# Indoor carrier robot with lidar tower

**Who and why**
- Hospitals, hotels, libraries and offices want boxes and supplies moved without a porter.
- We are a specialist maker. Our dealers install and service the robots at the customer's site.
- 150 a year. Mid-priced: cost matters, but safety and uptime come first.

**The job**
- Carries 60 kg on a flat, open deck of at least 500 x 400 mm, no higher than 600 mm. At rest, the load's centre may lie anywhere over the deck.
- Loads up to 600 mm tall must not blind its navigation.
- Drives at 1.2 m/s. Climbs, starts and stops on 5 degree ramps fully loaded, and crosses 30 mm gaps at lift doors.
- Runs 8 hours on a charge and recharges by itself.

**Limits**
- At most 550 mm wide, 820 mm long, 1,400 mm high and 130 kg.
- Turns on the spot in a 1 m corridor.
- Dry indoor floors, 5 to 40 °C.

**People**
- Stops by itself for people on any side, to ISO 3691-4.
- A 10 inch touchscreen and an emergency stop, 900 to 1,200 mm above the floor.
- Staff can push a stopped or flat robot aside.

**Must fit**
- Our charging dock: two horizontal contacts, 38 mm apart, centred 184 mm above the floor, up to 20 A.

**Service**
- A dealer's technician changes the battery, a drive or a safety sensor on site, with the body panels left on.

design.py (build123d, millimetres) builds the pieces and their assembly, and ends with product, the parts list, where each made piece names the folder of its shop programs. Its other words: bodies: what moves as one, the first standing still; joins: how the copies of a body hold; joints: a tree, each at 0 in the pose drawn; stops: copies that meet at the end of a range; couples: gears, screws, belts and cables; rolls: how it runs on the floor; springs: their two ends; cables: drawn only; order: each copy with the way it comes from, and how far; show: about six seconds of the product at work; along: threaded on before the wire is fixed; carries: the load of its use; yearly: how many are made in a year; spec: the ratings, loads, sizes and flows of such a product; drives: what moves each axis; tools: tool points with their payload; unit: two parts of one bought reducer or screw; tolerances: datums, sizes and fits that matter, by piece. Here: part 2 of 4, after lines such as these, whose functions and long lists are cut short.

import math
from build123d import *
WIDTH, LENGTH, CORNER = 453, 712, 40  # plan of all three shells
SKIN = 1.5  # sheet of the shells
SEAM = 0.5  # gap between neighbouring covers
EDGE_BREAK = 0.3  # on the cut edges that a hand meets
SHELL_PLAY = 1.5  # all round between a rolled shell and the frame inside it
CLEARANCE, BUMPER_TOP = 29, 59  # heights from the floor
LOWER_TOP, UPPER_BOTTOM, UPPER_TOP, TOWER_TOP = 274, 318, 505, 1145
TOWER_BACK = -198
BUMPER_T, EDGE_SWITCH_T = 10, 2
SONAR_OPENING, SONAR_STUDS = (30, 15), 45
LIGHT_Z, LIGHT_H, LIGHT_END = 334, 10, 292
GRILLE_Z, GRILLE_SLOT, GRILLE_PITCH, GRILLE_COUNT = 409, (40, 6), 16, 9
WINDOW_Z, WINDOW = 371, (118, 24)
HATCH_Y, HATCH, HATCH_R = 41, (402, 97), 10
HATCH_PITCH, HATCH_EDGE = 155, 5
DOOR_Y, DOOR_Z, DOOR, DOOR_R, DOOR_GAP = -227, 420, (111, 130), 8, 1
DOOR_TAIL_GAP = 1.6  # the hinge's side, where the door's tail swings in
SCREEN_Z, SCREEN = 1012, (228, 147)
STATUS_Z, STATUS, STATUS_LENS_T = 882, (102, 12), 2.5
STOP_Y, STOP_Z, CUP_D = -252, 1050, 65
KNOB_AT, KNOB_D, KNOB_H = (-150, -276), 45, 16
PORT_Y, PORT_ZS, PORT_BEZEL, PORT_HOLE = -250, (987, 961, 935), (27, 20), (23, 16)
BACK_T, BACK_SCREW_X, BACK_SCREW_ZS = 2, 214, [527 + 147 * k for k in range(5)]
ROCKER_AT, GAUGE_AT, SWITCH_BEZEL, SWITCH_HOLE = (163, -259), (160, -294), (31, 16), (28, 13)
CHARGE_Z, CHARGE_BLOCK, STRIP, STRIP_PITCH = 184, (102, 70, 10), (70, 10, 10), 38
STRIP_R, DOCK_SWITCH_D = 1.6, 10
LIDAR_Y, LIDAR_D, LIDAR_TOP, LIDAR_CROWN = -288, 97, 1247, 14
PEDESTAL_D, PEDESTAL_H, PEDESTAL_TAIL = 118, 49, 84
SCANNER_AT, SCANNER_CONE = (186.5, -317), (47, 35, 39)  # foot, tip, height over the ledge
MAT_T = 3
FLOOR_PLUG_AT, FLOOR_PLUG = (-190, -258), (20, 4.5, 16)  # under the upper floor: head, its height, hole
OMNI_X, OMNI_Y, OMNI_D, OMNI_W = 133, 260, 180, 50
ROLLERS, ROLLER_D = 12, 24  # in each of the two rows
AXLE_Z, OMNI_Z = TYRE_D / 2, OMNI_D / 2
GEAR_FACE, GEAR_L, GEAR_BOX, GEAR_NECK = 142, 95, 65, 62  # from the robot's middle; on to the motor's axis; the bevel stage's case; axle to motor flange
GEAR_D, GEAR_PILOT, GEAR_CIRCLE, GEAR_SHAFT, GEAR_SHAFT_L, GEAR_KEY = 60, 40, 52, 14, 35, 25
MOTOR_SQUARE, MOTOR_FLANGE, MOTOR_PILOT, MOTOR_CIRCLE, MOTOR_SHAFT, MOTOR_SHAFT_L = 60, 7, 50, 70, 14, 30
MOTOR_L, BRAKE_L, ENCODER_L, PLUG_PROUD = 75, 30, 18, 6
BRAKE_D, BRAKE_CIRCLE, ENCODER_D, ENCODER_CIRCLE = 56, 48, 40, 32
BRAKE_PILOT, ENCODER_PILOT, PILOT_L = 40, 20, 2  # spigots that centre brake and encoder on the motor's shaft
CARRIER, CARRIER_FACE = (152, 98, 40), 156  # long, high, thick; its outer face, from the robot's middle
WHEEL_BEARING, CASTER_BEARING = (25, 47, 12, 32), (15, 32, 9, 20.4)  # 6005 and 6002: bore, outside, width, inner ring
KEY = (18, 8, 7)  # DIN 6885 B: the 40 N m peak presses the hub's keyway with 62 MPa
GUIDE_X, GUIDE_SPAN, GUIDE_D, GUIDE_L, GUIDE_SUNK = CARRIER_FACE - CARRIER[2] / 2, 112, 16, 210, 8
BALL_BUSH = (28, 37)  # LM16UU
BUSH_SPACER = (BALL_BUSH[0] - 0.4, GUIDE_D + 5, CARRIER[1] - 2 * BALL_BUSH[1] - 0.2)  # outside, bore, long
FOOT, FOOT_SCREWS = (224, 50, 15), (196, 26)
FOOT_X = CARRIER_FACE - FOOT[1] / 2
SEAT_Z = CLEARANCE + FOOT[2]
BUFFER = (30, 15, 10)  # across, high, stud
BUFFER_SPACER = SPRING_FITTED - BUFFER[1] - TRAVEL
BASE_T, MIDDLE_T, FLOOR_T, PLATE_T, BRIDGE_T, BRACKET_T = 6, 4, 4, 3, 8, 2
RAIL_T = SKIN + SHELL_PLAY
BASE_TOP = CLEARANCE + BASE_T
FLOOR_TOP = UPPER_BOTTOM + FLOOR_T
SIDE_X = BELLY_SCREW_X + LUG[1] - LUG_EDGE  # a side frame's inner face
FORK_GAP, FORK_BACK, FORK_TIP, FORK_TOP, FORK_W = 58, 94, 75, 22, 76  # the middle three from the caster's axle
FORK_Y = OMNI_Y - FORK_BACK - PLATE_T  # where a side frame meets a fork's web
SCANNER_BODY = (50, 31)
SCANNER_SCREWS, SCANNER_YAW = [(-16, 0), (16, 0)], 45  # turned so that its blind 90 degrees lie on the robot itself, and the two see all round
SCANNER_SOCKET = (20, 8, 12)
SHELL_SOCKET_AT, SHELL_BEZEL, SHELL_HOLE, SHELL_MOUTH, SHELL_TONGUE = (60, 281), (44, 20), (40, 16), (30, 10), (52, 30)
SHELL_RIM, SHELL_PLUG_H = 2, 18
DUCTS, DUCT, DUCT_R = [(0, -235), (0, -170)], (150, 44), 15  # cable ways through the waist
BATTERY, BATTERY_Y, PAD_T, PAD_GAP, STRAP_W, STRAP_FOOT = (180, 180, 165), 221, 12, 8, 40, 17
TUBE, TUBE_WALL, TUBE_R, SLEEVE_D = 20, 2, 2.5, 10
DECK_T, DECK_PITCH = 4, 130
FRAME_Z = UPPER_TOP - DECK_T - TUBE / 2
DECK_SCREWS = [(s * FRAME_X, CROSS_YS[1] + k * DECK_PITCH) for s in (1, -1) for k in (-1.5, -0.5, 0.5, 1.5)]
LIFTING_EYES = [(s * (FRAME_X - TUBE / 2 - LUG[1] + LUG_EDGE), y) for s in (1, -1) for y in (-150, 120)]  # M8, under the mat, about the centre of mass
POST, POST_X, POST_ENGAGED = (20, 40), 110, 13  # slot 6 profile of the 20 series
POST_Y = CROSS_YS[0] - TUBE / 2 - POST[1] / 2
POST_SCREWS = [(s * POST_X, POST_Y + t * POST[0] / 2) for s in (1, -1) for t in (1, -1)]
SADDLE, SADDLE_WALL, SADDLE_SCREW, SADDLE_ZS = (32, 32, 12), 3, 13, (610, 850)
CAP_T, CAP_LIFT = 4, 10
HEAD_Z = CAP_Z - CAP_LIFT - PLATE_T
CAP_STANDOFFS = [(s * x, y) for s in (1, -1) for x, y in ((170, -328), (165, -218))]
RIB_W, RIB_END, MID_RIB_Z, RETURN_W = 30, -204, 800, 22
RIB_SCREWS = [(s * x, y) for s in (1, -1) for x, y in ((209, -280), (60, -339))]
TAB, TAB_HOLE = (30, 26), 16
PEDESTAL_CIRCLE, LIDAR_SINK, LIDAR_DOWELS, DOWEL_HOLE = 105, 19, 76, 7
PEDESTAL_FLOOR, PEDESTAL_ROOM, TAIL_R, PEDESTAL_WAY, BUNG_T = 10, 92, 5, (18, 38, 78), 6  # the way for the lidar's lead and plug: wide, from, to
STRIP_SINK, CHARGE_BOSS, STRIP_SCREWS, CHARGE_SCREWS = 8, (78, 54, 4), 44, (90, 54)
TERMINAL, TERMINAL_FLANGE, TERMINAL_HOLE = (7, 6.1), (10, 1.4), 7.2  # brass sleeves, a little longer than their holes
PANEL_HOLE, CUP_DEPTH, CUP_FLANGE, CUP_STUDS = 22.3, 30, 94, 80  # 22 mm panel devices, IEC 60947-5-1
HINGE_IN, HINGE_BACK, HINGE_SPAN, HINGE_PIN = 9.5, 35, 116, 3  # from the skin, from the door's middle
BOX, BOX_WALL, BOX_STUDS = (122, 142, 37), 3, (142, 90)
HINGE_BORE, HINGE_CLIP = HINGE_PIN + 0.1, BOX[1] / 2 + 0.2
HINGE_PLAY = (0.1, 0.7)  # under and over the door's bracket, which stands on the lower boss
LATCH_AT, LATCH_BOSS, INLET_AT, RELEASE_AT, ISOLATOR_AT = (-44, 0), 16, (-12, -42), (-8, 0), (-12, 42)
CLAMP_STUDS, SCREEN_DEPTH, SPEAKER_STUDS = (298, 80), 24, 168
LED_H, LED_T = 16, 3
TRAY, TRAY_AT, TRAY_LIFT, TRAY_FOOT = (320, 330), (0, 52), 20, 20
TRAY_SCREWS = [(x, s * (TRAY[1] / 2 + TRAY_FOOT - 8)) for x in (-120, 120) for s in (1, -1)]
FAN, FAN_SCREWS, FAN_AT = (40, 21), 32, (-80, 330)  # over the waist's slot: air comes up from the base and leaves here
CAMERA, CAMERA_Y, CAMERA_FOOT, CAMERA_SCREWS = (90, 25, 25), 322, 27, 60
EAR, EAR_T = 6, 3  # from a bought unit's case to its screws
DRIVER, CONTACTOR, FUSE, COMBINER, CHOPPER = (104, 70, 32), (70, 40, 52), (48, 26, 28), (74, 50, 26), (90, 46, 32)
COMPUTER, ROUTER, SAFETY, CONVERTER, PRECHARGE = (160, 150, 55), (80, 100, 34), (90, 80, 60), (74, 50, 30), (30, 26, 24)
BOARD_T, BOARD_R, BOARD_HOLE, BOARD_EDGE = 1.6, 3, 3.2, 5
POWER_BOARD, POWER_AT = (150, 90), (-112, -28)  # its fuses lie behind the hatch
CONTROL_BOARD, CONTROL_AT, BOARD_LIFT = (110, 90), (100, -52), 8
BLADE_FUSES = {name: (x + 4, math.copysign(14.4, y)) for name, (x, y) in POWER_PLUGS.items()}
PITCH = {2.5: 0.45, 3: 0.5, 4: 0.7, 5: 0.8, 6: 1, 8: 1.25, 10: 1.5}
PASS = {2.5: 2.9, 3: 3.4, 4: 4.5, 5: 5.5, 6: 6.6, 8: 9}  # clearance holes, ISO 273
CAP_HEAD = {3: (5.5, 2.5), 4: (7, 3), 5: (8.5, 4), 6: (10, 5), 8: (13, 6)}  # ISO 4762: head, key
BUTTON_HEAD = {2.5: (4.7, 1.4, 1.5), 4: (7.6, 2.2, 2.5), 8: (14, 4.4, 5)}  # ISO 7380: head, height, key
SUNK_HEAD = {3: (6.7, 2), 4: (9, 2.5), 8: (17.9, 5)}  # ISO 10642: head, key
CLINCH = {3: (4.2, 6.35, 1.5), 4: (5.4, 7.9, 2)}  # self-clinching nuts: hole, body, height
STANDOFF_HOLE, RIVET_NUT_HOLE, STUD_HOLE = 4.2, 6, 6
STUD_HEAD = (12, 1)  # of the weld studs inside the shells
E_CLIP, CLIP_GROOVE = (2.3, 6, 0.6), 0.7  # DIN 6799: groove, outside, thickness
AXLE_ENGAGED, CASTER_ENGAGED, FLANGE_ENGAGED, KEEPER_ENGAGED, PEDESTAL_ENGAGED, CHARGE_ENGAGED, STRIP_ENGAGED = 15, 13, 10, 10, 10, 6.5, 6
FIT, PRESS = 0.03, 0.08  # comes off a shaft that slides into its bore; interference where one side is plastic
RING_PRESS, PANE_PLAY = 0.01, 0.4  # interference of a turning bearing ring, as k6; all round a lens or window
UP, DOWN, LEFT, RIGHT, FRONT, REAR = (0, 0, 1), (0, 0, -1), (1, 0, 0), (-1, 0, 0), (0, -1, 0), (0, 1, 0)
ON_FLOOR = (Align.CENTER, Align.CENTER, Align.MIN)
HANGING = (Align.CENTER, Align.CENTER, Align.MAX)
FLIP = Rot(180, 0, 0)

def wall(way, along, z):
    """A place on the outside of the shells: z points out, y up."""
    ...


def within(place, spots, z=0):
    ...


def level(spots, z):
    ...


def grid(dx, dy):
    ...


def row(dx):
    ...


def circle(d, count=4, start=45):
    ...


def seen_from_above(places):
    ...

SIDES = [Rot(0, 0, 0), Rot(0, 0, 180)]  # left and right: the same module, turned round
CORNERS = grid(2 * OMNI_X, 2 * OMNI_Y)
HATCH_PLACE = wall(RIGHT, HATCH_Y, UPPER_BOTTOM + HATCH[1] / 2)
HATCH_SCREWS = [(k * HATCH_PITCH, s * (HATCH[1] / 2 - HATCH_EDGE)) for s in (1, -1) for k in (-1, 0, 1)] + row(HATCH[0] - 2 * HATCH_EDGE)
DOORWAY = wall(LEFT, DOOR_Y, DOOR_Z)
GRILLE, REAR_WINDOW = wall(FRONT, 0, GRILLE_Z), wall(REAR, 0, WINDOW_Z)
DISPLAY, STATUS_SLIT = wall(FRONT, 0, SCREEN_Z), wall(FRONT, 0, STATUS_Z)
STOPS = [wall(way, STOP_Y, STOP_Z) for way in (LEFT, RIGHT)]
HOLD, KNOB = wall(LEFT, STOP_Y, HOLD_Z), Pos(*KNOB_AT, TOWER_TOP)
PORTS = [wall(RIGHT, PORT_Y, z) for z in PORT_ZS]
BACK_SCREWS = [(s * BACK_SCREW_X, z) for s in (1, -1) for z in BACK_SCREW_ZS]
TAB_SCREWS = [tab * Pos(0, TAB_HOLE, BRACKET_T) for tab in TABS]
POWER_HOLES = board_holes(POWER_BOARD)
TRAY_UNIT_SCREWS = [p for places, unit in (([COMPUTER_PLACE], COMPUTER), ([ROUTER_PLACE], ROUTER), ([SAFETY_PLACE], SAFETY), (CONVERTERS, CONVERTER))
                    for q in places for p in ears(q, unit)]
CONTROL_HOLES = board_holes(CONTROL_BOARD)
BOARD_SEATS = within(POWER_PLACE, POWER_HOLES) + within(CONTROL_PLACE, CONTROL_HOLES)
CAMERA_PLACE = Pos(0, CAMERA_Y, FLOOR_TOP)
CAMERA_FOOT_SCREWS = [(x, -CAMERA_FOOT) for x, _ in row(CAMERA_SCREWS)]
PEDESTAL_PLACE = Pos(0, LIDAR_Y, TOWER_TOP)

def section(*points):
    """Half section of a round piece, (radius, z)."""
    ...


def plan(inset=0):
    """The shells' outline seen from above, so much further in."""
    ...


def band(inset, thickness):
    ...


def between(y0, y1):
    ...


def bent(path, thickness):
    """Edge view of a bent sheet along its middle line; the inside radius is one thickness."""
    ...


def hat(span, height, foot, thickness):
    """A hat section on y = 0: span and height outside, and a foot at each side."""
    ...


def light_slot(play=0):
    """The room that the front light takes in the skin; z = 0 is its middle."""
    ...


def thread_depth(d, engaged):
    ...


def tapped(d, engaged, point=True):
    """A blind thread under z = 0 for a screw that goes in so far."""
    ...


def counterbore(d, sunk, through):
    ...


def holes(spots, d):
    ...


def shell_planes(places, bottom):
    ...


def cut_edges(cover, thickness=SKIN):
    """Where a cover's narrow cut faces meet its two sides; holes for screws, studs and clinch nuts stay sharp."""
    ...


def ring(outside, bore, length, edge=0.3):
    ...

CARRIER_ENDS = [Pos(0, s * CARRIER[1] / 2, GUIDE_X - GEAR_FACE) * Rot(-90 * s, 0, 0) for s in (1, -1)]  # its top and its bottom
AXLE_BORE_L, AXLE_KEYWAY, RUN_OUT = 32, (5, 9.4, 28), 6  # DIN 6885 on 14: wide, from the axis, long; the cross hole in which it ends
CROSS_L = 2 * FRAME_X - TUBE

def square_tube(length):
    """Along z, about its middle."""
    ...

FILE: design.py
def make_cross_tube():
    """The holes take the tower's posts at the front, and vent the others for welding."""
    with BuildPart() as part:
        add(square_tube(CROSS_L))
        with Locations(*within(Plane.ZX.location, row(2 * POST_X))):
            Hole(PASS[5] / 2)
        with Locations(*within(Plane.ZX.location, row(2 * POST_X), TUBE / 2)):
            Hole(SLEEVE_D / 2 + 0.25, TUBE / 2)
    return part.part


def make_deck():
    with BuildPart() as part:
        extrude(plan(SKIN + SHELL_PLAY) & between(TOWER_BACK, LENGTH), amount=DECK_T)
        with Locations(*level(DECK_SCREWS, DECK_T)):
            CounterSinkHole(PASS[4] / 2, SUNK_HEAD[4][0] / 2, counter_sink_angle=90)
        with Locations(*LIFTING_EYES):
            Hole(5)
    return part.part


def make_deck_mat():
    with BuildPart() as part:
        extrude(plan() & between(TOWER_BACK, LENGTH), amount=MAT_T)
    return part.part


def make_electronics_tray():
    on_tray = lambda places: [(x - TRAY_AT[0], y - TRAY_AT[1]) for x, y in seen_from_above(places)]
    with BuildPart() as part:
        extrude(Plane.YZ * hat(TRAY[1], TRAY_LIFT, TRAY_FOOT, BRACKET_T), amount=TRAY[0] / 2, both=True)
        for spots, d in ((TRAY_SCREWS, 5), (on_tray(TRAY_UNIT_SCREWS), CLINCH[4][0]), (on_tray(BOARD_SEATS), STANDOFF_HOLE)):
            with Locations(*spots):
                Hole(d / 2)
    return part.part


def make_camera_bracket():
    y, middle = -BRACKET_T / 2, WINDOW_Z - FLOOR_TOP
    with BuildPart() as part:
        extrude(Plane.YZ * bent([(-CAMERA_FOOT - 8, BRACKET_T / 2), (y, BRACKET_T / 2), (y, middle + 10)], BRACKET_T), amount=CAMERA[0] / 2 - 5, both=True)
        with Locations(*CAMERA_FOOT_SCREWS):
            Hole(PASS[4] / 2)
        with Locations(*within(Plane.XZ.location, [(x, middle) for x, _ in row(CAMERA_SCREWS)])):
            Hole(PASS[3] / 2)
    return part.part


# ================================================================ upper shell
def make_upper_shell(edge=EDGE_BREAK):
    with BuildPart() as part:
        extrude(band(0, SKIN), amount=UPPER_TOP - UPPER_BOTTOM)
        with Locations(*[Pos(0, 0, LIGHT_Z - UPPER_BOTTOM) * side for side in SIDES]):
            add(light_slot(), mode=Mode.SUBTRACT)
        with BuildSketch(*shell_planes([GRILLE], UPPER_BOTTOM)):
            with GridLocations(GRILLE_PITCH, 0, GRILLE_COUNT, 1):
                SlotOverall(*GRILLE_SLOT, rotation=90)
        with BuildSketch(*shell_planes([REAR_WINDOW], UPPER_BOTTOM)):
            SlotOverall(*WINDOW)
        with BuildSketch(*shell_planes([DOORWAY], UPPER_BOTTOM)):
            RectangleRounded(*DOOR, DOOR_R)
        with BuildSketch(*shell_planes([HATCH_PLACE], UPPER_BOTTOM)):
            with Locations((0, -HATCH_R)):
                RectangleRounded(HATCH[0] + 2 * SEAM, HATCH[1] + 2 * SEAM + 2 * HATCH_R, HATCH_R + SEAM)
        extrude(amount=-SKIN, mode=Mode.SUBTRACT)
        if edge:
            chamfer(cut_edges(part), edge)
    return part.part


def make_shell_tab():
    with BuildPart() as part:
        with BuildSketch() as outline:
            Rectangle(*TAB, align=(Align.CENTER, Align.MIN))
            fillet(outline.vertices().group_by(Axis.Y)[-1], 5)
            holes([(0, TAB_HOLE)], 5.5)
        extrude(amount=BRACKET_T)
    return part.part


def make_hatch_frame():
    with BuildPart() as part:
        with BuildSketch():
            with Locations((0, 7)):
                RectangleRounded(HATCH[0] + 28, HATCH[1] + 14, 3)
            RectangleRounded(HATCH[0] - 4 * HATCH_EDGE, HATCH[1] - 4 * HATCH_EDGE, 6, mode=Mode.SUBTRACT)
            holes(HATCH_SCREWS, 2.5)
        extrude(amount=PLATE_T)
    return part.part


def make_service_hatch(edge=EDGE_BREAK):
    with BuildPart() as part:
        with BuildSketch() as outline:
            Rectangle(*HATCH)
            fillet(outline.vertices().group_by(Axis.Y)[-1], HATCH_R)
            holes(HATCH_SCREWS, PASS[2.5] + 0.3)
        extrude(amount=SKIN)
        if edge:
            chamfer(cut_edges(part), edge)
    return part.part


def make_charge_door():
    with BuildPart() as part:
        with BuildSketch():
            with Locations(((DOOR_GAP - DOOR_TAIL_GAP) / 2, 0)):
                RectangleRounded(DOOR[0] - DOOR_GAP - DOOR_TAIL_GAP, DOOR[1] - 2 * DOOR_GAP, DOOR_R - DOOR_GAP)
        extrude(amount=SKIN)
    return part.part


def make_door_hinge():
    """A bracket on the door's back; the pin runs along y through the origin."""
    web, y = HINGE_IN - 1.5 * SKIN, (HINGE_SPAN - SKIN) / 2
    with BuildPart() as part:
        extrude(Plane.YZ.offset(6) * bent([(-y, -5.5), (-y, web), (y, web), (y, -5.5)], SKIN), amount=22, dir=RIGHT)
        with Locations(Plane.XZ.location):
            Hole(HINGE_PIN / 2 + 0.15)
    return part.part


def make_charge_bay():
    """The box behind the door; z = 0 lies on the shell's inside."""
    wide, high, deep = BOX
    back, pin = BOX_WALL - deep, (HINGE_BACK, SKIN - HINGE_IN)
    with BuildPart() as part:
        with BuildSketch():
            RectangleRounded(wide, high, 8)
        extrude(amount=-deep)
        with BuildSketch(Plane.XY.offset(-STUD_HEAD[1])):
            with GridLocations(0, BOX_STUDS[1], 1, 2):
                SlotOverall(BOX_STUDS[0] + 16, 16)
            holes(grid(*BOX_STUDS), STUD_HOLE)
        extrude(amount=-BOX_WALL)
        with BuildSketch():
            RectangleRounded(wide - 2 * BOX_WALL, high - 2 * BOX_WALL, 5)
        extrude(amount=back, mode=Mode.SUBTRACT)
        for way, play in zip((-1, 1), HINGE_PLAY):  # bosses that set the door's height
            with BuildSketch(Plane((pin[0], way * (HINGE_SPAN / 2 + play), pin[1]), z_dir=(0, way, 0))):
                Circle(5)
            extrude(amount=(high - HINGE_SPAN) / 2 - 1 - play)
        with BuildSketch(Plane.XY.offset(back)):  # the open door's tail meets this rib
            with Locations((pin[0] + HINGE_IN - SKIN, 0)):
                Rectangle(10, 90, align=(Align.MAX, Align.CENTER))
        extrude(amount=pin[1] - 16 - back)
        with BuildSketch(Plane.XY.offset(back)):
            with Locations(LATCH_AT):
                Circle(9)
        extrude(amount=LATCH_BOSS)
        with Locations(Pos(pin[0], 0, pin[1]) * Rot(90, 0, 0)):
            Hole(HINGE_BORE / 2)
        with Locations(LATCH_AT):
            Hole(5.25)
        with Locations(INLET_AT, RELEASE_AT, ISOLATOR_AT):
            Hole(PANEL_HOLE / 2)
    return part.part


def make_hinge_pin():
    r, groove, outer = HINGE_PIN / 2, E_CLIP[0] / 2, HINGE_CLIP + CLIP_GROOVE
    end = [(r, HINGE_CLIP), (groove, HINGE_CLIP), (groove, outer), (r, outer), (r, outer + 1.7), (r - 0.3, outer + 2), (0, outer + 2)]
    with BuildPart() as part:
        revolve(section(*end, *[(x, -z) for x, z in reversed(end)]), Axis.Z)
    return part.part


def make_light_lens():
    with BuildPart() as part:
        extrude(band(0, SKIN), amount=LIGHT_H, both=True)
        add(light_slot(PANE_PLAY), mode=Mode.INTERSECT)
    return part.part


WINDOW_RIM, WINDOW_RIM_T = 6, 2.5


def make_camera_window():
    """z = 0 is the shell's inside; the rim behind it is bonded on."""
    with BuildPart() as part:
        with BuildSketch():
            SlotOverall(WINDOW[0] - 2 * PANE_PLAY, WINDOW[1] - 2 * PANE_PLAY)
        extrude(amount=SKIN)
        with BuildSketch():
            SlotOverall(WINDOW[0] + 2 * WINDOW_RIM, WINDOW[1] + 2 * WINDOW_RIM)
        extrude(amount=-WINDOW_RIM_T)
    return part.part


# ================================================================ tower
def make_tower_shell(edge=EDGE_BREAK):
    end = TOWER_BACK - BACK_T
    with BuildPart() as part:
        with BuildSketch() as outline:
            add(plan() & between(-LENGTH, end))
            fillet(outline.vertices().group_by(Axis.Y)[-1], 2 * SKIN)
        with BuildSketch() as room:
            add(plan(SKIN) & between(-LENGTH, end - SKIN))
            fillet(room.vertices().group_by(Axis.Y)[-1], SKIN)
            with Locations((0, end)):
                Rectangle(WIDTH - 2 * RETURN_W, 4 * SKIN)
        extrude(outline.sketch - room.sketch, amount=TOWER_TOP - UPPER_TOP)
        for place, size, r in ((DISPLAY, SCREEN, 3), (STATUS_SLIT, STATUS, 2)):
            with BuildSketch(*shell_planes([place], UPPER_TOP)) as opening:
                RectangleRounded(*size, r)
            extrude(opening.sketch, amount=-SKIN, mode=Mode.SUBTRACT)
        with Locations(*[Pos(0, 0, -UPPER_TOP) * stop for stop in STOPS]):
            Hole(CUP_D / 2, 2 * SKIN)
        if edge:
            chamfer(cut_edges(part), edge)
        with BuildSketch(*shell_planes(PORTS, UPPER_TOP)):  # left square for the ports' barbs, under their bezels
            RectangleRounded(*PORT_HOLE, 1)
        extrude(amount=-SKIN, mode=Mode.SUBTRACT)
        with Locations(*[Pos(0, 0, -UPPER_TOP) * HOLD]):
            Hole(PANEL_HOLE / 2, 2 * SKIN)
        with Locations(*[Pos(x, end, z - UPPER_TOP) * Rot(-90, 0, 0) for x, z in BACK_SCREWS]):
            Hole(CLINCH[3][0] / 2, 2 * SKIN)
    return part.part


def make_tower_rib():
    """Three keep the shells' shape; the two at the tower's foot are screwed together."""
    with BuildPart() as part:
        with BuildSketch():
            add(band(SKIN, RIB_W) & between(-LENGTH, RIB_END))
            holes(RIB_SCREWS, CLINCH[4][0])
            holes([(s * abs(x), y) for x, y in seen_from_above(TAB_SCREWS[1:5:3]) for s in (1, -1)], 9)  # a driver passes to the shell's screws
        extrude(amount=PLATE_T)
    return part.part


def make_head_plate():
    with BuildPart() as part:
        with BuildSketch():
            add(plan(SKIN) & between(-LENGTH, RIB_END + 2))
            with Locations((0, LIDAR_Y + 14)):
                RectangleRounded(160, 124, 15, mode=Mode.SUBTRACT)
            with Locations(*[(s * ROCKER_AT[0], (ROCKER_AT[1] + GAUGE_AT[1]) / 2) for s in (1, -1)]):
                RectangleRounded(60, 70, 10, mode=Mode.SUBTRACT)
            holes(POST_SCREWS, 6)
            holes(CAP_STANDOFFS, 5)
        extrude(amount=PLATE_T)
    return part.part


def make_tower_post():
    long, half = HEAD_Z - FLOOR_TOP, POST[0] / 2
    slot = [(3.1, 0), (3.1, -1.8), (5.5, -1.8), (5.5, -3.2), (2.7, -6)]
    slot += [(-x, y) for x, y in reversed(slot)]
    with BuildPart() as part:
        with BuildSketch():
            RectangleRounded(*POST, 1.5)
            RectangleRounded(14, 5, 1, mode=Mode.SUBTRACT)
            with Locations(*[Pos(0, s * half) * Rot(0, 0, 90 - 90 * s + turn) * Pos(0, half) for s in (1, -1) for turn in (-90, 0, 90)]):
                Polygon(*slot, align=None, mode=Mode.SUBTRACT)
            holes([(0, half), (0, -half)], 5 - PITCH[5])
        extrude(amount=long)
        with Locations(*[Pos(0, y, z) for y in (half, -half) for z in (0, long)]):
            Cylinder(2.5, 2 * thread_depth(5, POST_ENGAGED), mode=Mode.SUBTRACT)
    return part.part


def make_tower_back():
    """Flat on its face; y = 0 is its lower edge."""
    bottom = UPPER_TOP + SEAM
    with BuildPart() as part:
        with BuildSketch():
            RectangleRounded(WIDTH, TOWER_TOP - bottom, 1, align=(Align.CENTER, Align.MIN))
        extrude(amount=BACK_T)
        with Locations(*[Pos(x, z - bottom) * FLIP for x, z in BACK_SCREWS]):
            CounterSinkHole(PASS[3] / 2, SUNK_HEAD[3][0] / 2, counter_sink_angle=90)
    return part.part


def cable_way():
    """Seen from above, about the top lidar's axis."""
    wide, near, far = PEDESTAL_WAY
    with BuildSketch() as sketch:
        with Locations((0, (near + far) / 2)):
            SlotOverall(far - near, wide, rotation=90)
    return sketch.sketch

def make_tower_cap():
    with BuildPart() as part:
        with BuildSketch() as outline:
            add(plan(SKIN + SEAM) & between(-LENGTH, TOWER_BACK - BACK_T - SKIN - SEAM))
            fillet(outline.vertices().group_by(Axis.Y)[-1], 2)
            with Locations((0, TOWER_BACK - BACK_T - SEAM)):  # it reaches the back panel between the shell's flanges
                Rectangle(WIDTH - 2 * RETURN_W - 1, 4, align=(Align.CENTER, Align.MAX))
            with Locations(ROCKER_AT, GAUGE_AT):
                RectangleRounded(*SWITCH_HOLE, 1, mode=Mode.SUBTRACT)
            with Locations((0, LIDAR_Y)):  # under the pedestal
                add(cable_way(), mode=Mode.SUBTRACT)
            holes(seen_from_above(within(PEDESTAL_PLACE, circle(PEDESTAL_CIRCLE))), PASS[4])
            holes([KNOB_AT], PANEL_HOLE)
        extrude(amount=CAP_T)
    return part.part


def pedestal_outline():
    with BuildSketch() as sketch:
        Circle(PEDESTAL_D / 2)
        Polygon((-33, 40), (33, 40), (13, PEDESTAL_TAIL), (-13, PEDESTAL_TAIL), align=None)
        fillet([v for v in sketch.vertices() if 45 < v.Y < 60], 12)
    return sketch.sketch


def make_lidar_pedestal():
    seat = PEDESTAL_H - LIDAR_SINK
    with BuildPart() as part:
        extrude(pedestal_outline(), amount=PEDESTAL_H)
        with BuildSketch(Plane.YZ) as side:
            with Locations((PEDESTAL_TAIL, 0)):
                Rectangle(2 * PEDESTAL_D, PEDESTAL_H, align=(Align.MAX, Align.MIN))
            fillet(side.vertices().group_by(Axis.X)[-1].sort_by(Axis.Y)[-1], TAIL_R)
        extrude(amount=PEDESTAL_D, both=True, mode=Mode.INTERSECT)
        with Locations((0, 0, seat)):
            Cylinder(LIDAR_D / 2 + 0.5, LIDAR_SINK, align=ON_FLOOR, mode=Mode.SUBTRACT)
        Cylinder(PEDESTAL_ROOM / 2, seat - PEDESTAL_FLOOR, align=ON_FLOOR, mode=Mode.SUBTRACT)
        extrude(cable_way(), amount=PEDESTAL_H, mode=Mode.SUBTRACT)  # open at the top, so that the lidar goes in with its lead
        Hole(PASS[6] / 2)
        with Locations(*level(row(LIDAR_DOWELS), seat)):  # blind, so that the dowels are shut in
            Hole(2, DOWEL_HOLE)
        with Locations(*[p * FLIP for p in level(circle(PEDESTAL_CIRCLE), 0)]):
            add(tapped(4, PEDESTAL_ENGAGED), mode=Mode.SUBTRACT)
    return part.part


def make_pedestal_bung():
    """Closes the cable way flush, over the lead."""
    with BuildPart() as part:
        with BuildSketch():
            add(cable_way())
            Circle(LIDAR_D / 2 + 0.2, mode=Mode.SUBTRACT)
        extrude(amount=BUNG_T)
    return part.part


def make_stop_cup():
    """z = 0 is the shell's outside."""
    lip, bore, body, front = CUP_D / 2 - PANE_PLAY, CUP_D / 2 - 1.9, CUP_D / 2 + 1, -SKIN - STUD_HEAD[1]
    back, bottom = front - BOX_WALL, -CUP_DEPTH - BOX_WALL
    with BuildPart() as part:
        revolve(section((bore, 0), (lip, 0), (lip, front), (CUP_FLANGE / 2, front), (CUP_FLANGE / 2, back), (body, back), (body, bottom),
                        (PANEL_HOLE / 2, bottom), (PANEL_HOLE / 2, -CUP_DEPTH), (bore, -CUP_DEPTH)), Axis.Z)
        with Locations(*circle(CUP_STUDS, 2, 90)):
            Hole(STUD_HOLE / 2)
    return part.part


CLAMP_H = SCREEN_DEPTH + PLATE_T - STUD_HEAD[1]


def make_screen_clamp():
    """z = 0 lies on the studs' heads, +z inward; the screen hangs on VESA 75."""
    with BuildPart() as part:
        extrude(Plane.XZ * hat(CLAMP_STUDS[0] - 28, CLAMP_H, 24, PLATE_T), amount=CLAMP_STUDS[1] / 2 + 12, both=True)
        for spots, d in ((grid(*CLAMP_STUDS), STUD_HOLE), (grid(75, 75), PASS[4] + 0.5)):
            with Locations(*spots):
                Hole(d / 2)
    return part.part


def make_status_lens():
    with BuildPart() as part:
        with BuildSketch():
            RectangleRounded(STATUS[0] - 2 * PANE_PLAY, STATUS[1] - 2 * PANE_PLAY, 2)
        extrude(amount=STATUS_LENS_T)
    return part.part


# ================================================================ boards
def board(size, spots, pegs=()):
    with BuildPart() as part:
        with BuildSketch():
            RectangleRounded(*size, BOARD_R)
            holes(spots, BOARD_HOLE)
            if pegs:
                holes(pegs, 2.4)
        extrude(amount=BOARD_T)
    return part.part


def make_power_board():
    return board(POWER_BOARD, POWER_HOLES, BLADE_FUSES.values())


def make_control_board():
    return board(CONTROL_BOARD, CONTROL_HOLES)


# ================================================================ bought: drive train
def make_gearhead():
    """The case of the gearhead; z = 0 is its output face, and the motor stands on its -x side."""
    flange = Plane((-GEAR_NECK, 0, -GEAR_L), z_dir=(-1, 0, 0))
    with BuildPart() as part:
        Cylinder(GEAR_D / 2, GEAR_L, align=HANGING)
        Cylinder((GEAR_PILOT - FIT) / 2, 3, align=ON_FLOOR)
        with BuildSketch(flange):
            RectangleRounded(GEAR_BOX, GEAR_BOX, 6)
        extrude(amount=-GEAR_NECK - GEAR_BOX / 2)
        revolve(section((0, 3), (8.55, 3), (8.55, -12), (21, -12), (21, -GEAR_L - 15), (0, -GEAR_L - 15)), Axis.Z, mode=Mode.SUBTRACT)
        with Locations(flange.location):
            CounterBoreHole(15, MOTOR_PILOT / 2, 3.5, GEAR_NECK)
        with Locations(*within(flange.location, circle(MOTOR_CIRCLE))):
            Hole(2.5, 12)
        with Locations(*circle(GEAR_CIRCLE, start=0)):
            Hole(2.5, 10)
    return part.part


def make_gearhead_output():
    """Keyed shaft and planet carrier, with the stages behind them up to the bevel wheel."""
    r, bevel = (GEAR_SHAFT - FIT) / 2, 11.5 - GEAR_L
    with BuildPart() as part:
        revolve(section((0, bevel), (20.5, bevel), (20.5, bevel + 5), (8, bevel + 5), (8, -25), (20.5, -25), (20.5, -12.2), (8.5, -12.2), (8.5, 3), (r, 3),
                        (r, GEAR_SHAFT_L - 0.5), (r - 0.5, GEAR_SHAFT_L), (0, GEAR_SHAFT_L)), Axis.Z)
        with BuildSketch(Plane.YZ):
            with Locations((0, GEAR_SHAFT_L - 3 - GEAR_KEY / 2)):
                SlotOverall(GEAR_KEY, AXLE_KEYWAY[0] - FIT, rotation=90)
        extrude(amount=9)
    return part.part


def make_gearhead_input():
    """Clamping hub and bevel pinion, on the motor's shaft; z = 0 is the motor's flange."""
    r, floor, end = MOTOR_SHAFT / 2, MOTOR_SHAFT_L + 1, GEAR_NECK - 12
    with BuildPart() as part:
        revolve(section((r, 5), (14.9, 5), (14.9, 15), (11, 15), (11, end), (0, end), (0, floor), (r, floor)), Axis.Z)
    return part.part


def plug_boss(d, high, wide, tall):
    """The keyed plug on the -x side of a motor, brake or encoder."""
    with BuildPart() as part:
        with Locations((-d / 2, 0, -high / 2)):
            Box(2 * PLUG_PROUD, wide, tall)
    return part.part


def make_motor_stator():
    """z = 0 is the flange."""
    recess = PILOT_L + 0.5 - MOTOR_L
    with BuildPart() as part:
        with BuildSketch():
            RectangleRounded(MOTOR_SQUARE, MOTOR_SQUARE, 6)
            holes(circle(MOTOR_CIRCLE), PASS[5])
        extrude(amount=-MOTOR_FLANGE)
        Cylinder(MOTOR_SQUARE / 2 - 0.5, MOTOR_L, align=HANGING)
        Cylinder((MOTOR_PILOT - FIT) / 2, 3, align=ON_FLOOR)
        add(plug_boss(MOTOR_SQUARE, MOTOR_L, 18, 16))
        revolve(section((0, 3), (7.55, 3), (7.55, -8), (17, -8), (17, 12 - MOTOR_L), (6.05, 12 - MOTOR_L), (6.05, recess),
                        (BRAKE_PILOT / 2, recess), (BRAKE_PILOT / 2, -MOTOR_L), (0, -MOTOR_L)), Axis.Z, mode=Mode.SUBTRACT)
        with Locations(*level(circle(BRAKE_CIRCLE, 3, 0), -MOTOR_L)):
            Hole(2, 13)
    return part.part


def make_motor_rotor():
    step, end = 2 - MOTOR_L - BRAKE_L, 3 - MOTOR_L - BRAKE_L - ENCODER_L
    with BuildPart() as part:
        revolve(section((0, MOTOR_SHAFT_L), (MOTOR_SHAFT / 2, MOTOR_SHAFT_L), (MOTOR_SHAFT / 2, 3), (7.5, 3), (7.5, -8.2), (16.5, -8.2), (16.5, 12.2 - MOTOR_L),
                        (6, 12.2 - MOTOR_L), (6, step), (4, step), (4, end), (0, end)), Axis.Z)
    return part.part


def make_brake():
    """Coil, springs and plates; z = 0 lies on the motor's back."""
    bore = ENCODER_PILOT / 2
    with BuildPart() as part:
        Cylinder(BRAKE_D / 2, BRAKE_L, align=HANGING)
        Cylinder((BRAKE_PILOT - FIT) / 2, PILOT_L, align=ON_FLOOR)
        revolve(section((0, PILOT_L), (bore, PILOT_L), (bore, -2), (20.5, -2), (20.5, -7), (bore, -7), (bore, -BRAKE_L), (0, -BRAKE_L)), Axis.Z, mode=Mode.SUBTRACT)
        with Locations(*circle(BRAKE_CIRCLE, 3, 0)):
            Hole(PASS[4] / 2)
        with Locations(*level(circle(ENCODER_CIRCLE, 2, 90), -BRAKE_L)):
            Hole(1.5, 8)
        add(plug_boss(BRAKE_D, BRAKE_L, 12, 10))
    return part.part


def make_brake_disc():
    with BuildPart() as part:
        revolve(section((6, -2.1), (20, -2.1), (20, -6.9), (9.5, -6.9), (9.5, -14), (6, -14)), Axis.Z)
    return part.part


def make_encoder():
    with BuildPart() as part:
        Cylinder(ENCODER_D / 2, ENCODER_L, align=HANGING)
        Cylinder((ENCODER_PILOT - FIT) / 2, PILOT_L, align=ON_FLOOR)
        revolve(section((0, PILOT_L), (7, PILOT_L), (7, -2), (12, -2), (12, 2 - ENCODER_L), (0, 2 - ENCODER_L)), Axis.Z, mode=Mode.SUBTRACT)
        with Locations(*[p * FLIP for p in level(circle(ENCODER_CIRCLE, 2, 90), -ENCODER_L)]):
            add(counterbore(3, 4, ENCODER_L), mode=Mode.SUBTRACT)
        add(plug_boss(ENCODER_D, ENCODER_L, 22, 9))
    return part.part


def make_encoder_disc():
    with BuildPart() as part:
        revolve(section((4, -3), (6, -3), (6, -8), (11.5, -8), (11.5, -9), (4, -9)), Axis.Z)
    return part.part


def make_key():
    with BuildPart() as part:
        Box(*KEY[::-1], align=(Align.MIN, Align.CENTER, Align.MIN))
        chamfer(part.edges().filter_by(Axis.Z), 0.3)
    return part.part


def inner_ring(bearing):
    return ring(bearing[3], bearing[0], bearing[2], 0)


def outer_ring(bearing):
    return ring(bearing[1], bearing[3] + 0.1, bearing[2])


GUIDE_THREAD = 20


def make_guide_post():
    with BuildPart() as part:
        Cylinder((GUIDE_D - FIT) / 2, GUIDE_L, align=ON_FLOOR)
        chamfer(part.edges().filter_by(GeomType.CIRCLE), 0.5)
        with Locations((0, 0, 0), (0, 0, GUIDE_L)):
            Cylinder(4, 2 * GUIDE_THREAD, mode=Mode.SUBTRACT)
    return part.part


def make_ball_bush():
    return ring(BALL_BUSH[0] - FIT, GUIDE_D, BALL_BUSH[1])


def make_buffer_spacer():
    """z = 0 is the shoulder under its stud."""
    with BuildPart() as part:
        with BuildSketch():
            RegularPolygon(6.5, 6, major_radius=False)
        extrude(amount=-BUFFER_SPACER)
        Cylinder(4, 14, align=ON_FLOOR)
        with Locations((0, 0, -BUFFER_SPACER)):
            Hole(4, 14)
    return part.part


def make_stop_buffer():
    """z = 0 is its steel base."""
    with BuildPart() as part:
        Cylinder(BUFFER[0] / 2, BUFFER[1], align=ON_FLOOR)
        fillet(part.edges().sort_by(Axis.Z)[-1], 2)
        Cylinder(4, BUFFER[2], align=HANGING)
    return part.part


def omni_roller():
    """A ribbed barrel along y whose outline follows the wheel's circle."""
    centre, half = (OMNI_D - ROLLER_D) / 2, 16
    swell = lambda y: math.sqrt((OMNI_D / 2) ** 2 - y * y) - centre
    points = [(0, -half), (swell(half) - 1, -half)]
    for y in (-12.8, -6.4, 0, 6.4, 12.8):
        points += [(swell(y - 2.2), y - 2.2), (swell(y + 2.2), y + 2.2), (swell(y + 3.2) - 1, y + 3.2)]
    with BuildPart() as part:
        with BuildSketch():
            Polygon(*points, (0, half), align=None)
        revolve(axis=Axis.Y)
    return part.part


def make_omni_wheel():
    """Two rows of rollers on pins between spokes, set half a pitch apart."""
    centre, rim, half, seat = (OMNI_D - ROLLER_D) / 2, 60, OMNI_W / 2, (CASTER_BEARING[1] - PRESS) / 2
    step, deep = 360 / ROLLERS, half - CASTER_BEARING[2]
    with BuildPart() as part:
        revolve(section((seat, -half), (22, -half), (22, -5), (rim - 6, -5), (rim - 6, 3 - half), (rim, 3 - half), (rim, half - 3), (rim - 6, half - 3),
                        (rim - 6, 5), (22, 5), (22, half), (seat, half), (seat, deep), (13, deep), (13, -deep), (seat, -deep)), Axis.Z)
        for z, start in ((ROLLER_D / 2 - half, 0), (half - ROLLER_D / 2, step / 2)):
            with BuildSketch(Plane.XY.offset(z)):
                with PolarLocations(0, ROLLERS, start + step / 2):
                    Polygon((rim - 2, -1.2), (rim + 12, -1.2), (centre + 9, -4), (centre + 9, 4), (rim + 12, 1.2), (rim - 2, 1.2), align=None)
            extrude(amount=7, both=True)
            with Locations(*[Rot(0, 0, start + k * step) * Pos(centre, 0, z) for k in range(ROLLERS)]):
                add(omni_roller())
                Cylinder(2, 40, rotation=(90, 0, 0))
    return part.part


# ================================================================ bought: electrics
SOCKET = (11, 9, 6)
# Sockets on the lids of the bought units
BATTERY_SOCKETS = [(x, -70) for x in (-72, -52, -32, 32, 52, 72)]  # plus, minus, CAN, charge, enable, auxiliary
DRIVER_SOCKETS = [(x, y) for x in range(-40, 41, 20) for y in (-20, 20)] + [(-30, 0), (-10, 0)]
CONTACTOR_SOCKETS = [(10, 11), (-10, 11), (28, -11), (-28, -11), (0, -11), (28, 11)]  # left and right in, left and right out, coil, precharge
PRECHARGE_SOCKETS = row(16)
FUSE_SOCKETS = row(28)
COMBINER_SOCKETS = grid(50, 30)
CHOPPER_SOCKETS = [(-34, -14)]
COMPUTER_SOCKETS = [(x, -62) for x in range(-63, 64, 14)]
ROUTER_SOCKETS = [(x, y) for y in (-35, 35) for x in (-25, 0, 25)]
SAFETY_SOCKETS = [(x, y) for y in (-24, 0) for x in range(-35, 36, 14)] + [(-35, 24)]
SCREEN_SOCKETS = [(x, -65) for x in (30, 0, -30)]
CONVERTER_SOCKETS = grid(50, 30)


def cased_unit(size, sockets, eared=True, fins=0):
    """A bought unit, standing on z = 0, with an ear at each end and its sockets on the lid."""
    with BuildPart() as part:
        with BuildSketch():
            RectangleRounded(size[0], size[1], 3)
        extrude(amount=size[2])
        if eared:
            with BuildSketch():
                RectangleRounded(size[0] + 4 * EAR, size[1] - 8, 3)
                holes(row(size[0] + 2 * EAR), 5)
            extrude(amount=EAR_T)
        if fins:
            with Locations((0, 12, size[2])):
                with GridLocations(0, 9, 1, fins):
                    Box(size[0], 6, 12, align=HANGING, mode=Mode.SUBTRACT)
        with Locations(*level(sockets, size[2])):
            Box(*SOCKET, align=ON_FLOOR)
    return part.part


def make_battery():
    return cased_unit(BATTERY, BATTERY_SOCKETS, eared=False)


def make_servo_driver():
    return cased_unit(DRIVER, DRIVER_SOCKETS)


def make_contactor():
    return cased_unit(CONTACTOR, CONTACTOR_SOCKETS)


def make_main_fuse():
    return cased_unit(FUSE, FUSE_SOCKETS)


def make_charge_combiner():
    return cased_unit(COMBINER, COMBINER_SOCKETS)


def make_brake_chopper():
    return cased_unit(CHOPPER, CHOPPER_SOCKETS, fins=2)


def make_computer():
    return cased_unit(COMPUTER, COMPUTER_SOCKETS, fins=13)


def make_router():
    return cased_unit(ROUTER, ROUTER_SOCKETS)


def make_safety_controller():
    return cased_unit(SAFETY, SAFETY_SOCKETS)


def make_precharge_relay():
    return cased_unit(PRECHARGE, PRECHARGE_SOCKETS)


def make_converter(outputs):
    return cased_unit(CONVERTER, CONVERTER_SOCKETS[:1 + outputs])


def make_fan():
    with BuildPart() as part:
        with BuildSketch():
            RectangleRounded(FAN[0], FAN[0], 4)
            holes(grid(FAN_SCREWS, FAN_SCREWS), PASS[3])
            Circle(FAN[0] / 2 - 1.5, mode=Mode.SUBTRACT)
            Circle(8)
            with PolarLocations(13, 7):
                Rectangle(13, 2, rotation=20)
        extrude(amount=FAN[1])
        for z in (0, FAN[1] - 1):  # finger guards
            with BuildSketch(Plane.XY.offset(z)):
                for r in (16, 12):
                    Circle(r)
                    Circle(r - 1, mode=Mode.SUBTRACT)
            extrude(amount=1)
    return part.part


def make_edge_switch():
    with BuildPart() as part:
        extrude(band(-EDGE_SWITCH_T, EDGE_SWITCH_T), amount=BUMPER_TOP - CLEARANCE)
    return part.part


def make_scanner():
    (wide, high), (foot, tip, cone) = SCANNER_BODY, SCANNER_CONE
    with BuildPart() as part:
        with BuildSketch():
            RectangleRounded(wide - 2, wide - 2, 8)
        extrude(amount=high - SKIN - 1)
        revolve(section((0, 5), (foot / 2, 5), (foot / 2, high), (tip / 2, high + cone - 1), (tip / 2 - 1, high + cone), (0, high + cone)), Axis.Z)
        with Locations((0, wide / 2 - 1, 2)):  # its two sockets face down
            Box(*SCANNER_SOCKET, align=(Align.CENTER, Align.MIN, Align.MIN))
        with Locations(*SCANNER_SCREWS):
            Hole(1.5, 8)
    return part.part


SONAR_BODY, SONAR_SOCKET, SONAR_SOCKETS = (32, 20, 12), (10, 7, 6), 16


def make_sonar():
    """z = 0 lies on the shell's inside."""
    with BuildPart() as part:
        with BuildSketch():
            RectangleRounded(SONAR_STUDS + 9, SONAR_BODY[1], 3)
            holes(row(SONAR_STUDS), 3.6)
        extrude(amount=-2)
        Box(*SONAR_BODY, align=HANGING)
        with Locations(*[(x, SONAR_BODY[1] / 2, -0.5) for x, _ in row(SONAR_SOCKETS)]):  # the bus goes in and out on top
            Box(SONAR_SOCKET[0], SONAR_SOCKET[2], SONAR_SOCKET[1], align=(Align.CENTER, Align.MIN, Align.MAX))
        with BuildSketch():
            RectangleRounded(12, SONAR_OPENING[1] - 1.5, 1)
            with Locations(*row(20)):
                Circle(1.5)
        extrude(amount=1)
    return part.part


def make_dock_switch():
    """A plunger that closes when the dock's face presses it."""
    with BuildPart() as part:
        Cylinder(DOCK_SWITCH_D / 2, CHARGE_BLOCK[2] + 5, align=ON_FLOOR)
        fillet(part.edges().sort_by(Axis.Z)[-1], 2)
        Cylinder(DOCK_SWITCH_D / 2, CHARGE_BOSS[2], align=HANGING)
        with Locations((0, 0, -CHARGE_BOSS[2])):
            Cylinder(7, 6, align=HANGING)
    return part.part


LIDAR_WINDOW_H = LIDAR_TOP - LIDAR_CROWN - TOWER_TOP - PEDESTAL_H


def make_lidar_base():
    with BuildPart() as part:
        Cylinder(LIDAR_D / 2, LIDAR_SINK, align=ON_FLOOR)
        Hole(3, 11)
        with Locations(*row(LIDAR_DOWELS)):
            Hole(2.05, 6)
    return part.part


def make_lidar_window():
    with BuildPart() as part:
        Cylinder(LIDAR_D / 2 - 0.5, LIDAR_WINDOW_H, align=ON_FLOOR)
    return part.part


def make_lidar_crown():
    with BuildPart() as part:
        Cylinder(LIDAR_D / 2, LIDAR_CROWN, align=ON_FLOOR)
        fillet(part.edges().sort_by(Axis.Z)[-1], 1)
    return part.part


def make_screen():
    """z = 0 is the shell's inside."""
    with BuildPart() as part:
        with BuildSketch():
            RectangleRounded(SCREEN[0] - 1, SCREEN[1] - 1, 2.5)
        extrude(amount=SKIN)
        extrude(part.faces().sort_by(Axis.Z)[0], amount=SEAM)
        with BuildSketch(Plane.XY.offset(-SEAM)):
            RectangleRounded(SCREEN[0] + 18, SCREEN[1] + 18, 4)
        extrude(amount=SEAM - SCREEN_DEPTH)
        with Locations(*level(grid(75, 75), -SCREEN_DEPTH)):
            Hole(2, 9)
        with Locations(*level(SCREEN_SOCKETS, -SCREEN_DEPTH)):
            Box(*SOCKET, align=HANGING)
    return part.part


SPEAKER = (148, 56, 36)


def make_speaker():
    with BuildPart() as part:
        with BuildSketch():
            RectangleRounded(*SPEAKER[:2], 6)
        extrude(amount=-SPEAKER[2])
        with BuildSketch(Plane.XY.offset(-STUD_HEAD[1])):
            SlotOverall(SPEAKER_STUDS + 16, 16)
            holes(row(SPEAKER_STUDS), STUD_HOLE)
        extrude(amount=-EAR_T)
        with Locations(*row(70)):
            Cone(8, 23, 8, align=HANGING, mode=Mode.SUBTRACT)
    return part.part


def make_camera():
    """It looks along +z from its back at z = 0."""
    with BuildPart() as part:
        with BuildSketch():
            SlotOverall(*CAMERA[:2])
        extrude(amount=CAMERA[2])
        with Locations(*level(row(50) + [(0, 0)], CAMERA[2])):
            Hole(5, 1)
        with Locations(*row(CAMERA_SCREWS)):
            Hole(1.5, 8)
    return part.part


def make_light_strip():
    with BuildPart() as part:
        extrude(band(SKIN, LED_T) & between(-LENGTH, 6 - LIGHT_END), amount=LED_H / 2, both=True)
    return part.part


def make_status_light():
    with BuildPart() as part:
        Box(STATUS[0] + 20, STATUS[1] + 12, 6, align=HANGING)
    return part.part


def panel_body(panel, behind):
    """The threaded 22 mm barrel of a panel device, under z = 0."""
    with BuildPart() as part:
        Cylinder(11, panel + 8, align=HANGING)
        Cylinder(9.5, behind, align=HANGING)
    return part.part


STOP_TRAVEL, STOP_COLLAR, STOP_HEAD, PANEL_DEPTH = 4, 12, 13, 34


def make_stop_switch():
    """Legend plate, collar and contact block; z = 0 is the cup's floor."""
    with BuildPart() as part:
        add(panel_body(BOX_WALL, PANEL_DEPTH))
        Cylinder(30, 1.5, align=ON_FLOOR)
        Cylinder(14, STOP_COLLAR, align=ON_FLOOR)
        revolve(section((0, STOP_COLLAR), (7.05, STOP_COLLAR), (7.05, 6), (9, 6), (9, -1), (0, -1)), Axis.Z, mode=Mode.SUBTRACT)
    return part.part


def make_stop_button():
    neck = STOP_COLLAR + STOP_TRAVEL
    with BuildPart() as part:
        revolve(section((0, 4), (8.8, 4), (8.8, 6), (7, 6), (7, neck), (20, neck), (20, neck + STOP_HEAD), (0, neck + STOP_HEAD)), Axis.Z)
        fillet(part.edges().filter_by(GeomType.CIRCLE).sort_by(Axis.Z)[-1], 5)
        with Locations((0, 0, neck + STOP_HEAD)):  # the dished face
            Cone(11, 14, 1, align=HANGING, mode=Mode.SUBTRACT)
    return part.part


def make_antenna_knob():
    with BuildPart() as part:
        Cylinder(KNOB_D / 2, KNOB_H, align=ON_FLOOR)
        fillet(part.edges().sort_by(Axis.Z)[-1], 3)
        add(panel_body(CAP_T, 14))
    return part.part


def make_charge_inlet():
    with BuildPart() as part:
        add(panel_body(BOX_WALL, 20))
        Cylinder(15, 10, align=ON_FLOOR)
        with BuildSketch(Plane.XY.offset(10)):
            Circle(9)
            with Locations((0, 9)):
                Rectangle(4, 5)
            holes(row(8), 3.5)
            holes([(0, -5.5)], 2)  # pilot contact
        extrude(amount=-9, mode=Mode.SUBTRACT)
    return part.part


def make_isolator():
    with BuildPart() as part:
        add(panel_body(BOX_WALL, 20))
        Cylinder(18, 8, align=ON_FLOOR)
        with BuildSketch(Plane.XY.offset(8)):
            SlotOverall(34, 9, rotation=90)
        extrude(amount=12)
    return part.part


def make_release_switch():
    with BuildPart() as part:
        add(panel_body(BOX_WALL, PANEL_DEPTH))
        Cylinder(14.5, 8, align=ON_FLOOR)
        with BuildSketch(Plane.XY.offset(8)):
            SlotOverall(26, 7)
        extrude(amount=12)
    return part.part


def make_hold_button():
    """Its face lies sunk in the collar, so that it isn't pressed by chance."""
    with BuildPart() as part:
        add(panel_body(SKIN, PANEL_DEPTH))
        Cylinder(14.5, 10, align=ON_FLOOR)
        with Locations((0, 0, 10)):
            Cylinder(11, 1, align=HANGING, mode=Mode.SUBTRACT)
    return part.part


def make_push_latch():
    """Its magnet tip holds the steel door; z = 0 is the bay's back, outside."""
    with BuildPart() as part:
        Cylinder(5, BOX[2] - 10, align=ON_FLOOR)
        Cylinder(4, BOX[2], align=ON_FLOOR)
        Cylinder(6.5, 2, align=HANGING)
    return part.part


def snap_in(bezel, proud, hole, panel, deep):
    """A panel insert with a barb on a tongue at each end; z = 0 is the panel's face."""
    x = hole[0] / 2 - 0.1
    with BuildPart() as part:
        with BuildSketch():
            RectangleRounded(*bezel, 1)
        extrude(amount=proud)
        with BuildSketch():
            RectangleRounded(2 * x, hole[1] - 0.2, 1)
        extrude(amount=-deep)
        with BuildSketch(Plane.XZ):
            Polygon((x, -panel), (x + 0.6, -panel), (x, -panel - 4), align=None)
            mirror(about=Plane.YZ)
        extrude(amount=3, both=True)
        with Locations(*level(row(2 * x - 3), -0.2)):
            Box(1, hole[1], deep, align=HANGING, mode=Mode.SUBTRACT)
    return part.part


INSERT_DEPTH = 20


def make_port(mouth):
    with BuildPart() as part:
        add(snap_in(PORT_BEZEL, 1.5, PORT_HOLE, SKIN, INSERT_DEPTH))
        Box(*mouth, 18, mode=Mode.SUBTRACT)
    return part.part


def make_power_switch():
    with BuildPart() as part:
        add(snap_in(SWITCH_BEZEL, 2.5, SWITCH_HOLE, CAP_T, INSERT_DEPTH))
        with BuildSketch(Plane.XZ):
            Polygon((-11, 2), (11, 2), (7, 8), (-1, 6), (-11, 3), align=None)
        extrude(amount=5.5, both=True)
    return part.part


def make_battery_gauge():
    with BuildPart() as part:
        add(snap_in(SWITCH_BEZEL, 1.2, SWITCH_HOLE, CAP_T, INSERT_DEPTH))
        with Locations((0, 0, 1.2)):
            Box(22, 8, 0.8, mode=Mode.SUBTRACT)
    return part.part


def make_shell_socket():
    """z = 0 lies on the ledge; the plug's barbs catch under the rim of its mouth."""
    with BuildPart() as part:
        add(snap_in(SHELL_BEZEL, SHELL_RIM, SHELL_HOLE, SKIN, INSERT_DEPTH))
        Box(*SHELL_MOUTH, SHELL_RIM, align=ON_FLOOR, mode=Mode.SUBTRACT)
        Box(SHELL_MOUTH[0] + 2, SHELL_MOUTH[1], 9, align=HANGING, mode=Mode.SUBTRACT)
    return part.part


def make_shell_plug():
    return snap_in(SHELL_BEZEL, SHELL_PLUG_H, SHELL_MOUTH, SHELL_RIM, 10)


def make_floor_plug():
    """z = 0 is the floor's underside; its slit stem has a barb over the floor."""
    head, high, hole = FLOOR_PLUG
    stem, tip = hole / 2 - 0.15, FLOOR_T + 4
    with BuildPart() as part:
        revolve(section((0, -high), (head / 2 - 1.5, -high), (head / 2, 1.5 - high), (head / 2, 0), (stem, 0), (stem, FLOOR_T), (stem + 0.6, FLOOR_T),
                        (stem - 0.3, tip), (stem - 1.2, tip), (stem - 1.2, 0), (0, 0)), Axis.Z)
        with PolarLocations(0, 2, 0, 180):
            Box(head, 3, tip, align=ON_FLOOR, mode=Mode.SUBTRACT)
    return part.part


def make_cable_saddle():
    """z = 0 lies on the post, x along it; the screw's tab lies beside the loop."""
    wide, high, long = SADDLE
    with BuildPart() as part:
        with BuildSketch(Plane.YZ.offset(SADDLE_SCREW)):
            with Locations((0, high / 2)):
                RectangleRounded(wide, high, 5)
                RectangleRounded(wide - 2 * SADDLE_WALL, high - 2 * SADDLE_WALL, 2, mode=Mode.SUBTRACT)
        extrude(amount=long / 2, both=True)
        with BuildSketch():
            RectangleRounded(2 * SADDLE_SCREW - 6, 16, 3)
            holes([(0, 0)], PASS[5])
        extrude(amount=SADDLE_WALL)
    return part.part


def make_grommet():
    """Edge trim round a cable way; z = 0 is the plate's underside."""
    with BuildPart() as part:
        for z, high, lip in ((-1.5, 1.5, 2), (0, FLOOR_T, 0), (FLOOR_T, 1.5, 2)):
            with BuildSketch(Plane.XY.offset(z)):
                RectangleRounded(DUCT[0] + 2 * lip, DUCT[1] + 2 * lip, DUCT_R + lip)
                RectangleRounded(DUCT[0] - 3, DUCT[1] - 3, DUCT_R - 1.5, mode=Mode.SUBTRACT)
            extrude(amount=high)
    return part.part


# ================================================================ bought: fasteners
def screw(d, profile, top, key):
    with BuildPart() as part:
        revolve(section(*profile), Axis.Z)
        with BuildSketch(Plane.XY.offset(top)):
            RegularPolygon(key / 2, 6, major_radius=False)
        extrude(amount=-0.4 * d, mode=Mode.SUBTRACT)
    return part.part


def cap_screw(d, length):
    head, key = CAP_HEAD[d]
    return screw(d, [(0, -length), (d / 2, -length), (d / 2, 0), (head / 2, 0), (head / 2, d), (0, d)], d, key)


def button_screw(d, length):
    head, high, key = BUTTON_HEAD[d]
    return screw(d, [(0, -length), (d / 2, -length), (d / 2, 0), (head / 2, 0), (head / 2, 0.2 * high), (0.4 * head, 0.65 * high), (0.25 * head, high),
                     (0, high)], high, key)


def sunk_screw(d, length):
    head, key = SUNK_HEAD[d]
    return screw(d, [(0, -length), (d / 2, -length), (d / 2, (d - head) / 2), (head / 2, 0), (0, 0)], 0, key)


def nut(d, flats, high):
    with BuildPart() as part:
        with BuildSketch():
            RegularPolygon(flats / 2, 6, major_radius=False)
            Circle(d / 2, mode=Mode.SUBTRACT)
        extrude(amount=high)
    return part.part


def pin(d, length):
    with BuildPart() as part:
        Cylinder(d / 2, length, align=ON_FLOOR)
    return part.part


def make_weld_stud():
    with BuildPart() as part:
        Cylinder(2.5, STUD_HEAD[1] + 10, align=ON_FLOOR)
        Cylinder(STUD_HEAD[0] / 2, STUD_HEAD[1], align=ON_FLOOR)
    return part.part


def make_flange_nut():
    with BuildPart() as part:
        add(nut(5, 8, 5))
        add(ring(11.8, 5, 1, 0))
    return part.part


def make_e_clip():
    """Open toward -x."""
    with BuildPart() as part:
        add(ring(E_CLIP[1], E_CLIP[0], E_CLIP[2], 0))
        Box(E_CLIP[1], 1.94, 2, align=(Align.MAX, Align.CENTER, Align.CENTER), mode=Mode.SUBTRACT)
    return part.part


def make_tube_plug():
    """z = 0 is the tube's end."""
    with BuildPart() as part:
        with BuildSketch():
            RectangleRounded(TUBE, TUBE, TUBE_R)
        extrude(amount=2)
        with BuildSketch():
            RectangleRounded(*[TUBE - 2 * TUBE_WALL + PRESS] * 2, 1)
            RectangleRounded(12, 12, 1, mode=Mode.SUBTRACT)
        extrude(amount=-11)
    return part.part


def make_clinch_nut(d):
    hole, body, high = CLINCH[d]
    with BuildPart() as part:
        revolve(section((d / 2, -0.9), (hole / 2, -0.9), (hole / 2, 0), (body / 2, 0), (body / 2, high), (d / 2, high)), Axis.Z)
    return part.part


def lock_nut(d, flats, high):
    with BuildPart() as part:
        add(nut(d, flats, 0.6 * high))
        add(ring(flats - 0.3, d, high, 0))
    return part.part


def make_cap_standoff():
    with BuildPart() as part:
        Cylinder(6, CAP_LIFT, align=ON_FLOOR)
        Hole(2, 8)
    return part.part


def make_slot_nut():
    """Lies in a post's slot; z = 0 is the post's face."""
    with BuildPart() as part:
        with BuildSketch(Plane.XZ):
            Polygon((-3, -0.6), (3, -0.6), (3, -1.8), (5.2, -1.8), (5.2, -3.1), (3, -5.3), (-3, -5.3), (-5.2, -3.1), (-5.2, -1.8), (-3, -1.8), align=None)
        extrude(amount=6, both=True)
        Hole(2.5)
    return part.part


# ================================================================ more places
TO_REAR, TO_FRONT = Rot(-90, 0, 0), Rot(90, 0, 0)
INSIDE = Pos(0, 0, -SKIN)
BAY = DOORWAY * INSIDE
HINGE = DOORWAY * Pos(HINGE_BACK, 0, -HINGE_IN)

CUP_FLOORS = [stop * Pos(0, 0, -CUP_DEPTH) for stop in STOPS]
CAMERA_BACK = CAMERA_PLACE * Pos(0, 0, WINDOW_Z - FLOOR_TOP) * TO_REAR
upright = lambda x, y, way=1: Plane((x - way * PLATE_T / 2, y, 0), (0, way, 0), (way, 0, 0)).location  # a plate along the robot, about its middle
INNER_CHEEKS, OUTER_CHEEKS = ([upright(x + s * math.copysign(FORK_GAP + PLATE_T, x) / 2, y, math.copysign(1, y)) for x, y in CORNERS] for s in (-1, 1))
SIDE_FRAMES = [upright(x, 0) for x, _ in row(2 * SIDE_X + PLATE_T)]
WEBS = [Pos(x, math.copysign(FORK_Y + PLATE_T / 2, y) + PLATE_T / 2, BASE_TOP) * TO_FRONT for x, y in CORNERS]
SEATS = [side * Pos(FOOT_X, 0, SEAT_Z + BRIDGE_T / 2) * turn * Pos(0, FOOT_SCREWS[0] / 2) for side in SIDES for turn in (Pos(), FLIP)]
CARRIERS = [side * Plane((GEAR_FACE, 0, AXLE_Z), REAR, LEFT).location for side in SIDES]
KEEPERS = [carrier * end for carrier in CARRIERS for end in CARRIER_ENDS]
BUSH_ZS = [AXLE_Z - CARRIER[1] / 2 + k * (BALL_BUSH[1] + BUSH_SPACER[2]) for k in (0, 1)]
LIFTING_LUGS = [Pos(x, y, FRAME_Z + TUBE / 2 - BRIDGE_T) * Rot(0, 0, -math.copysign(90, x)) for x, y in LIFTING_EYES]
SHELL_SOCKET = Pos(*SHELL_SOCKET_AT, LOWER_TOP)
STUDS = [(p * FLIP, thick) for place, spots, thick in (  # weld studs inside the shells, and what each one's nut clamps
    (BAY, grid(*BOX_STUDS), BOX_WALL), (GRILLE * INSIDE, row(SPEAKER_STUDS), EAR_T),
    (STOPS[0] * INSIDE, circle(CUP_STUDS, 2, 90), BOX_WALL), (DISPLAY * INSIDE, grid(*CLAMP_STUDS), PLATE_T),
    (STOPS[1] * INSIDE, circle(CUP_STUDS, 2, 90), BOX_WALL)) for p in within(place, spots)]
PANEL_NUTS = [p * FLIP for p in within(BAY, [INLET_AT, RELEASE_AT, ISOLATOR_AT], -BOX[2])              + [floor * Pos(0, 0, -BOX_WALL) for floor in CUP_FLOORS] + [KNOB * Pos(0, 0, -CAP_T), HOLD * INSIDE]]
POST_FACES = [Pos(x, POST_Y + POST[1] / 2, FRAME_Z) * TO_REAR for x, _ in row(2 * POST_X)]
SADDLES = [Plane((s * (POST_X - POST[0] / 2), POST_Y - POST[0] / 2, z), UP, (-s, 0, 0)).location for s in (1, -1) for z in SADDLE_ZS]
STAYS = [wall(way, 0, BASE_TOP) * Pos(0, 0, -RAIL_T - BRACKET_T) for way in (LEFT, RIGHT, REAR, FRONT)]
TERMINAL_Z = CHARGE_BLOCK[2] - STRIP_SINK
LEAD_Z = TERMINAL_Z - TERMINAL[1] - TERMINAL_FLANGE[1]
CLINCH_NUTS = [p * Pos(0, 0, -EAR_T - BRACKET_T) * FLIP for p in TRAY_UNIT_SCREWS] + [p * FLIP for p in level(RIB_SCREWS, UPPER_TOP - PLATE_T)]


def flipped(places):
    return [place * FLIP for place in places]


def each(places, piece):
    return [place * piece for place in places]
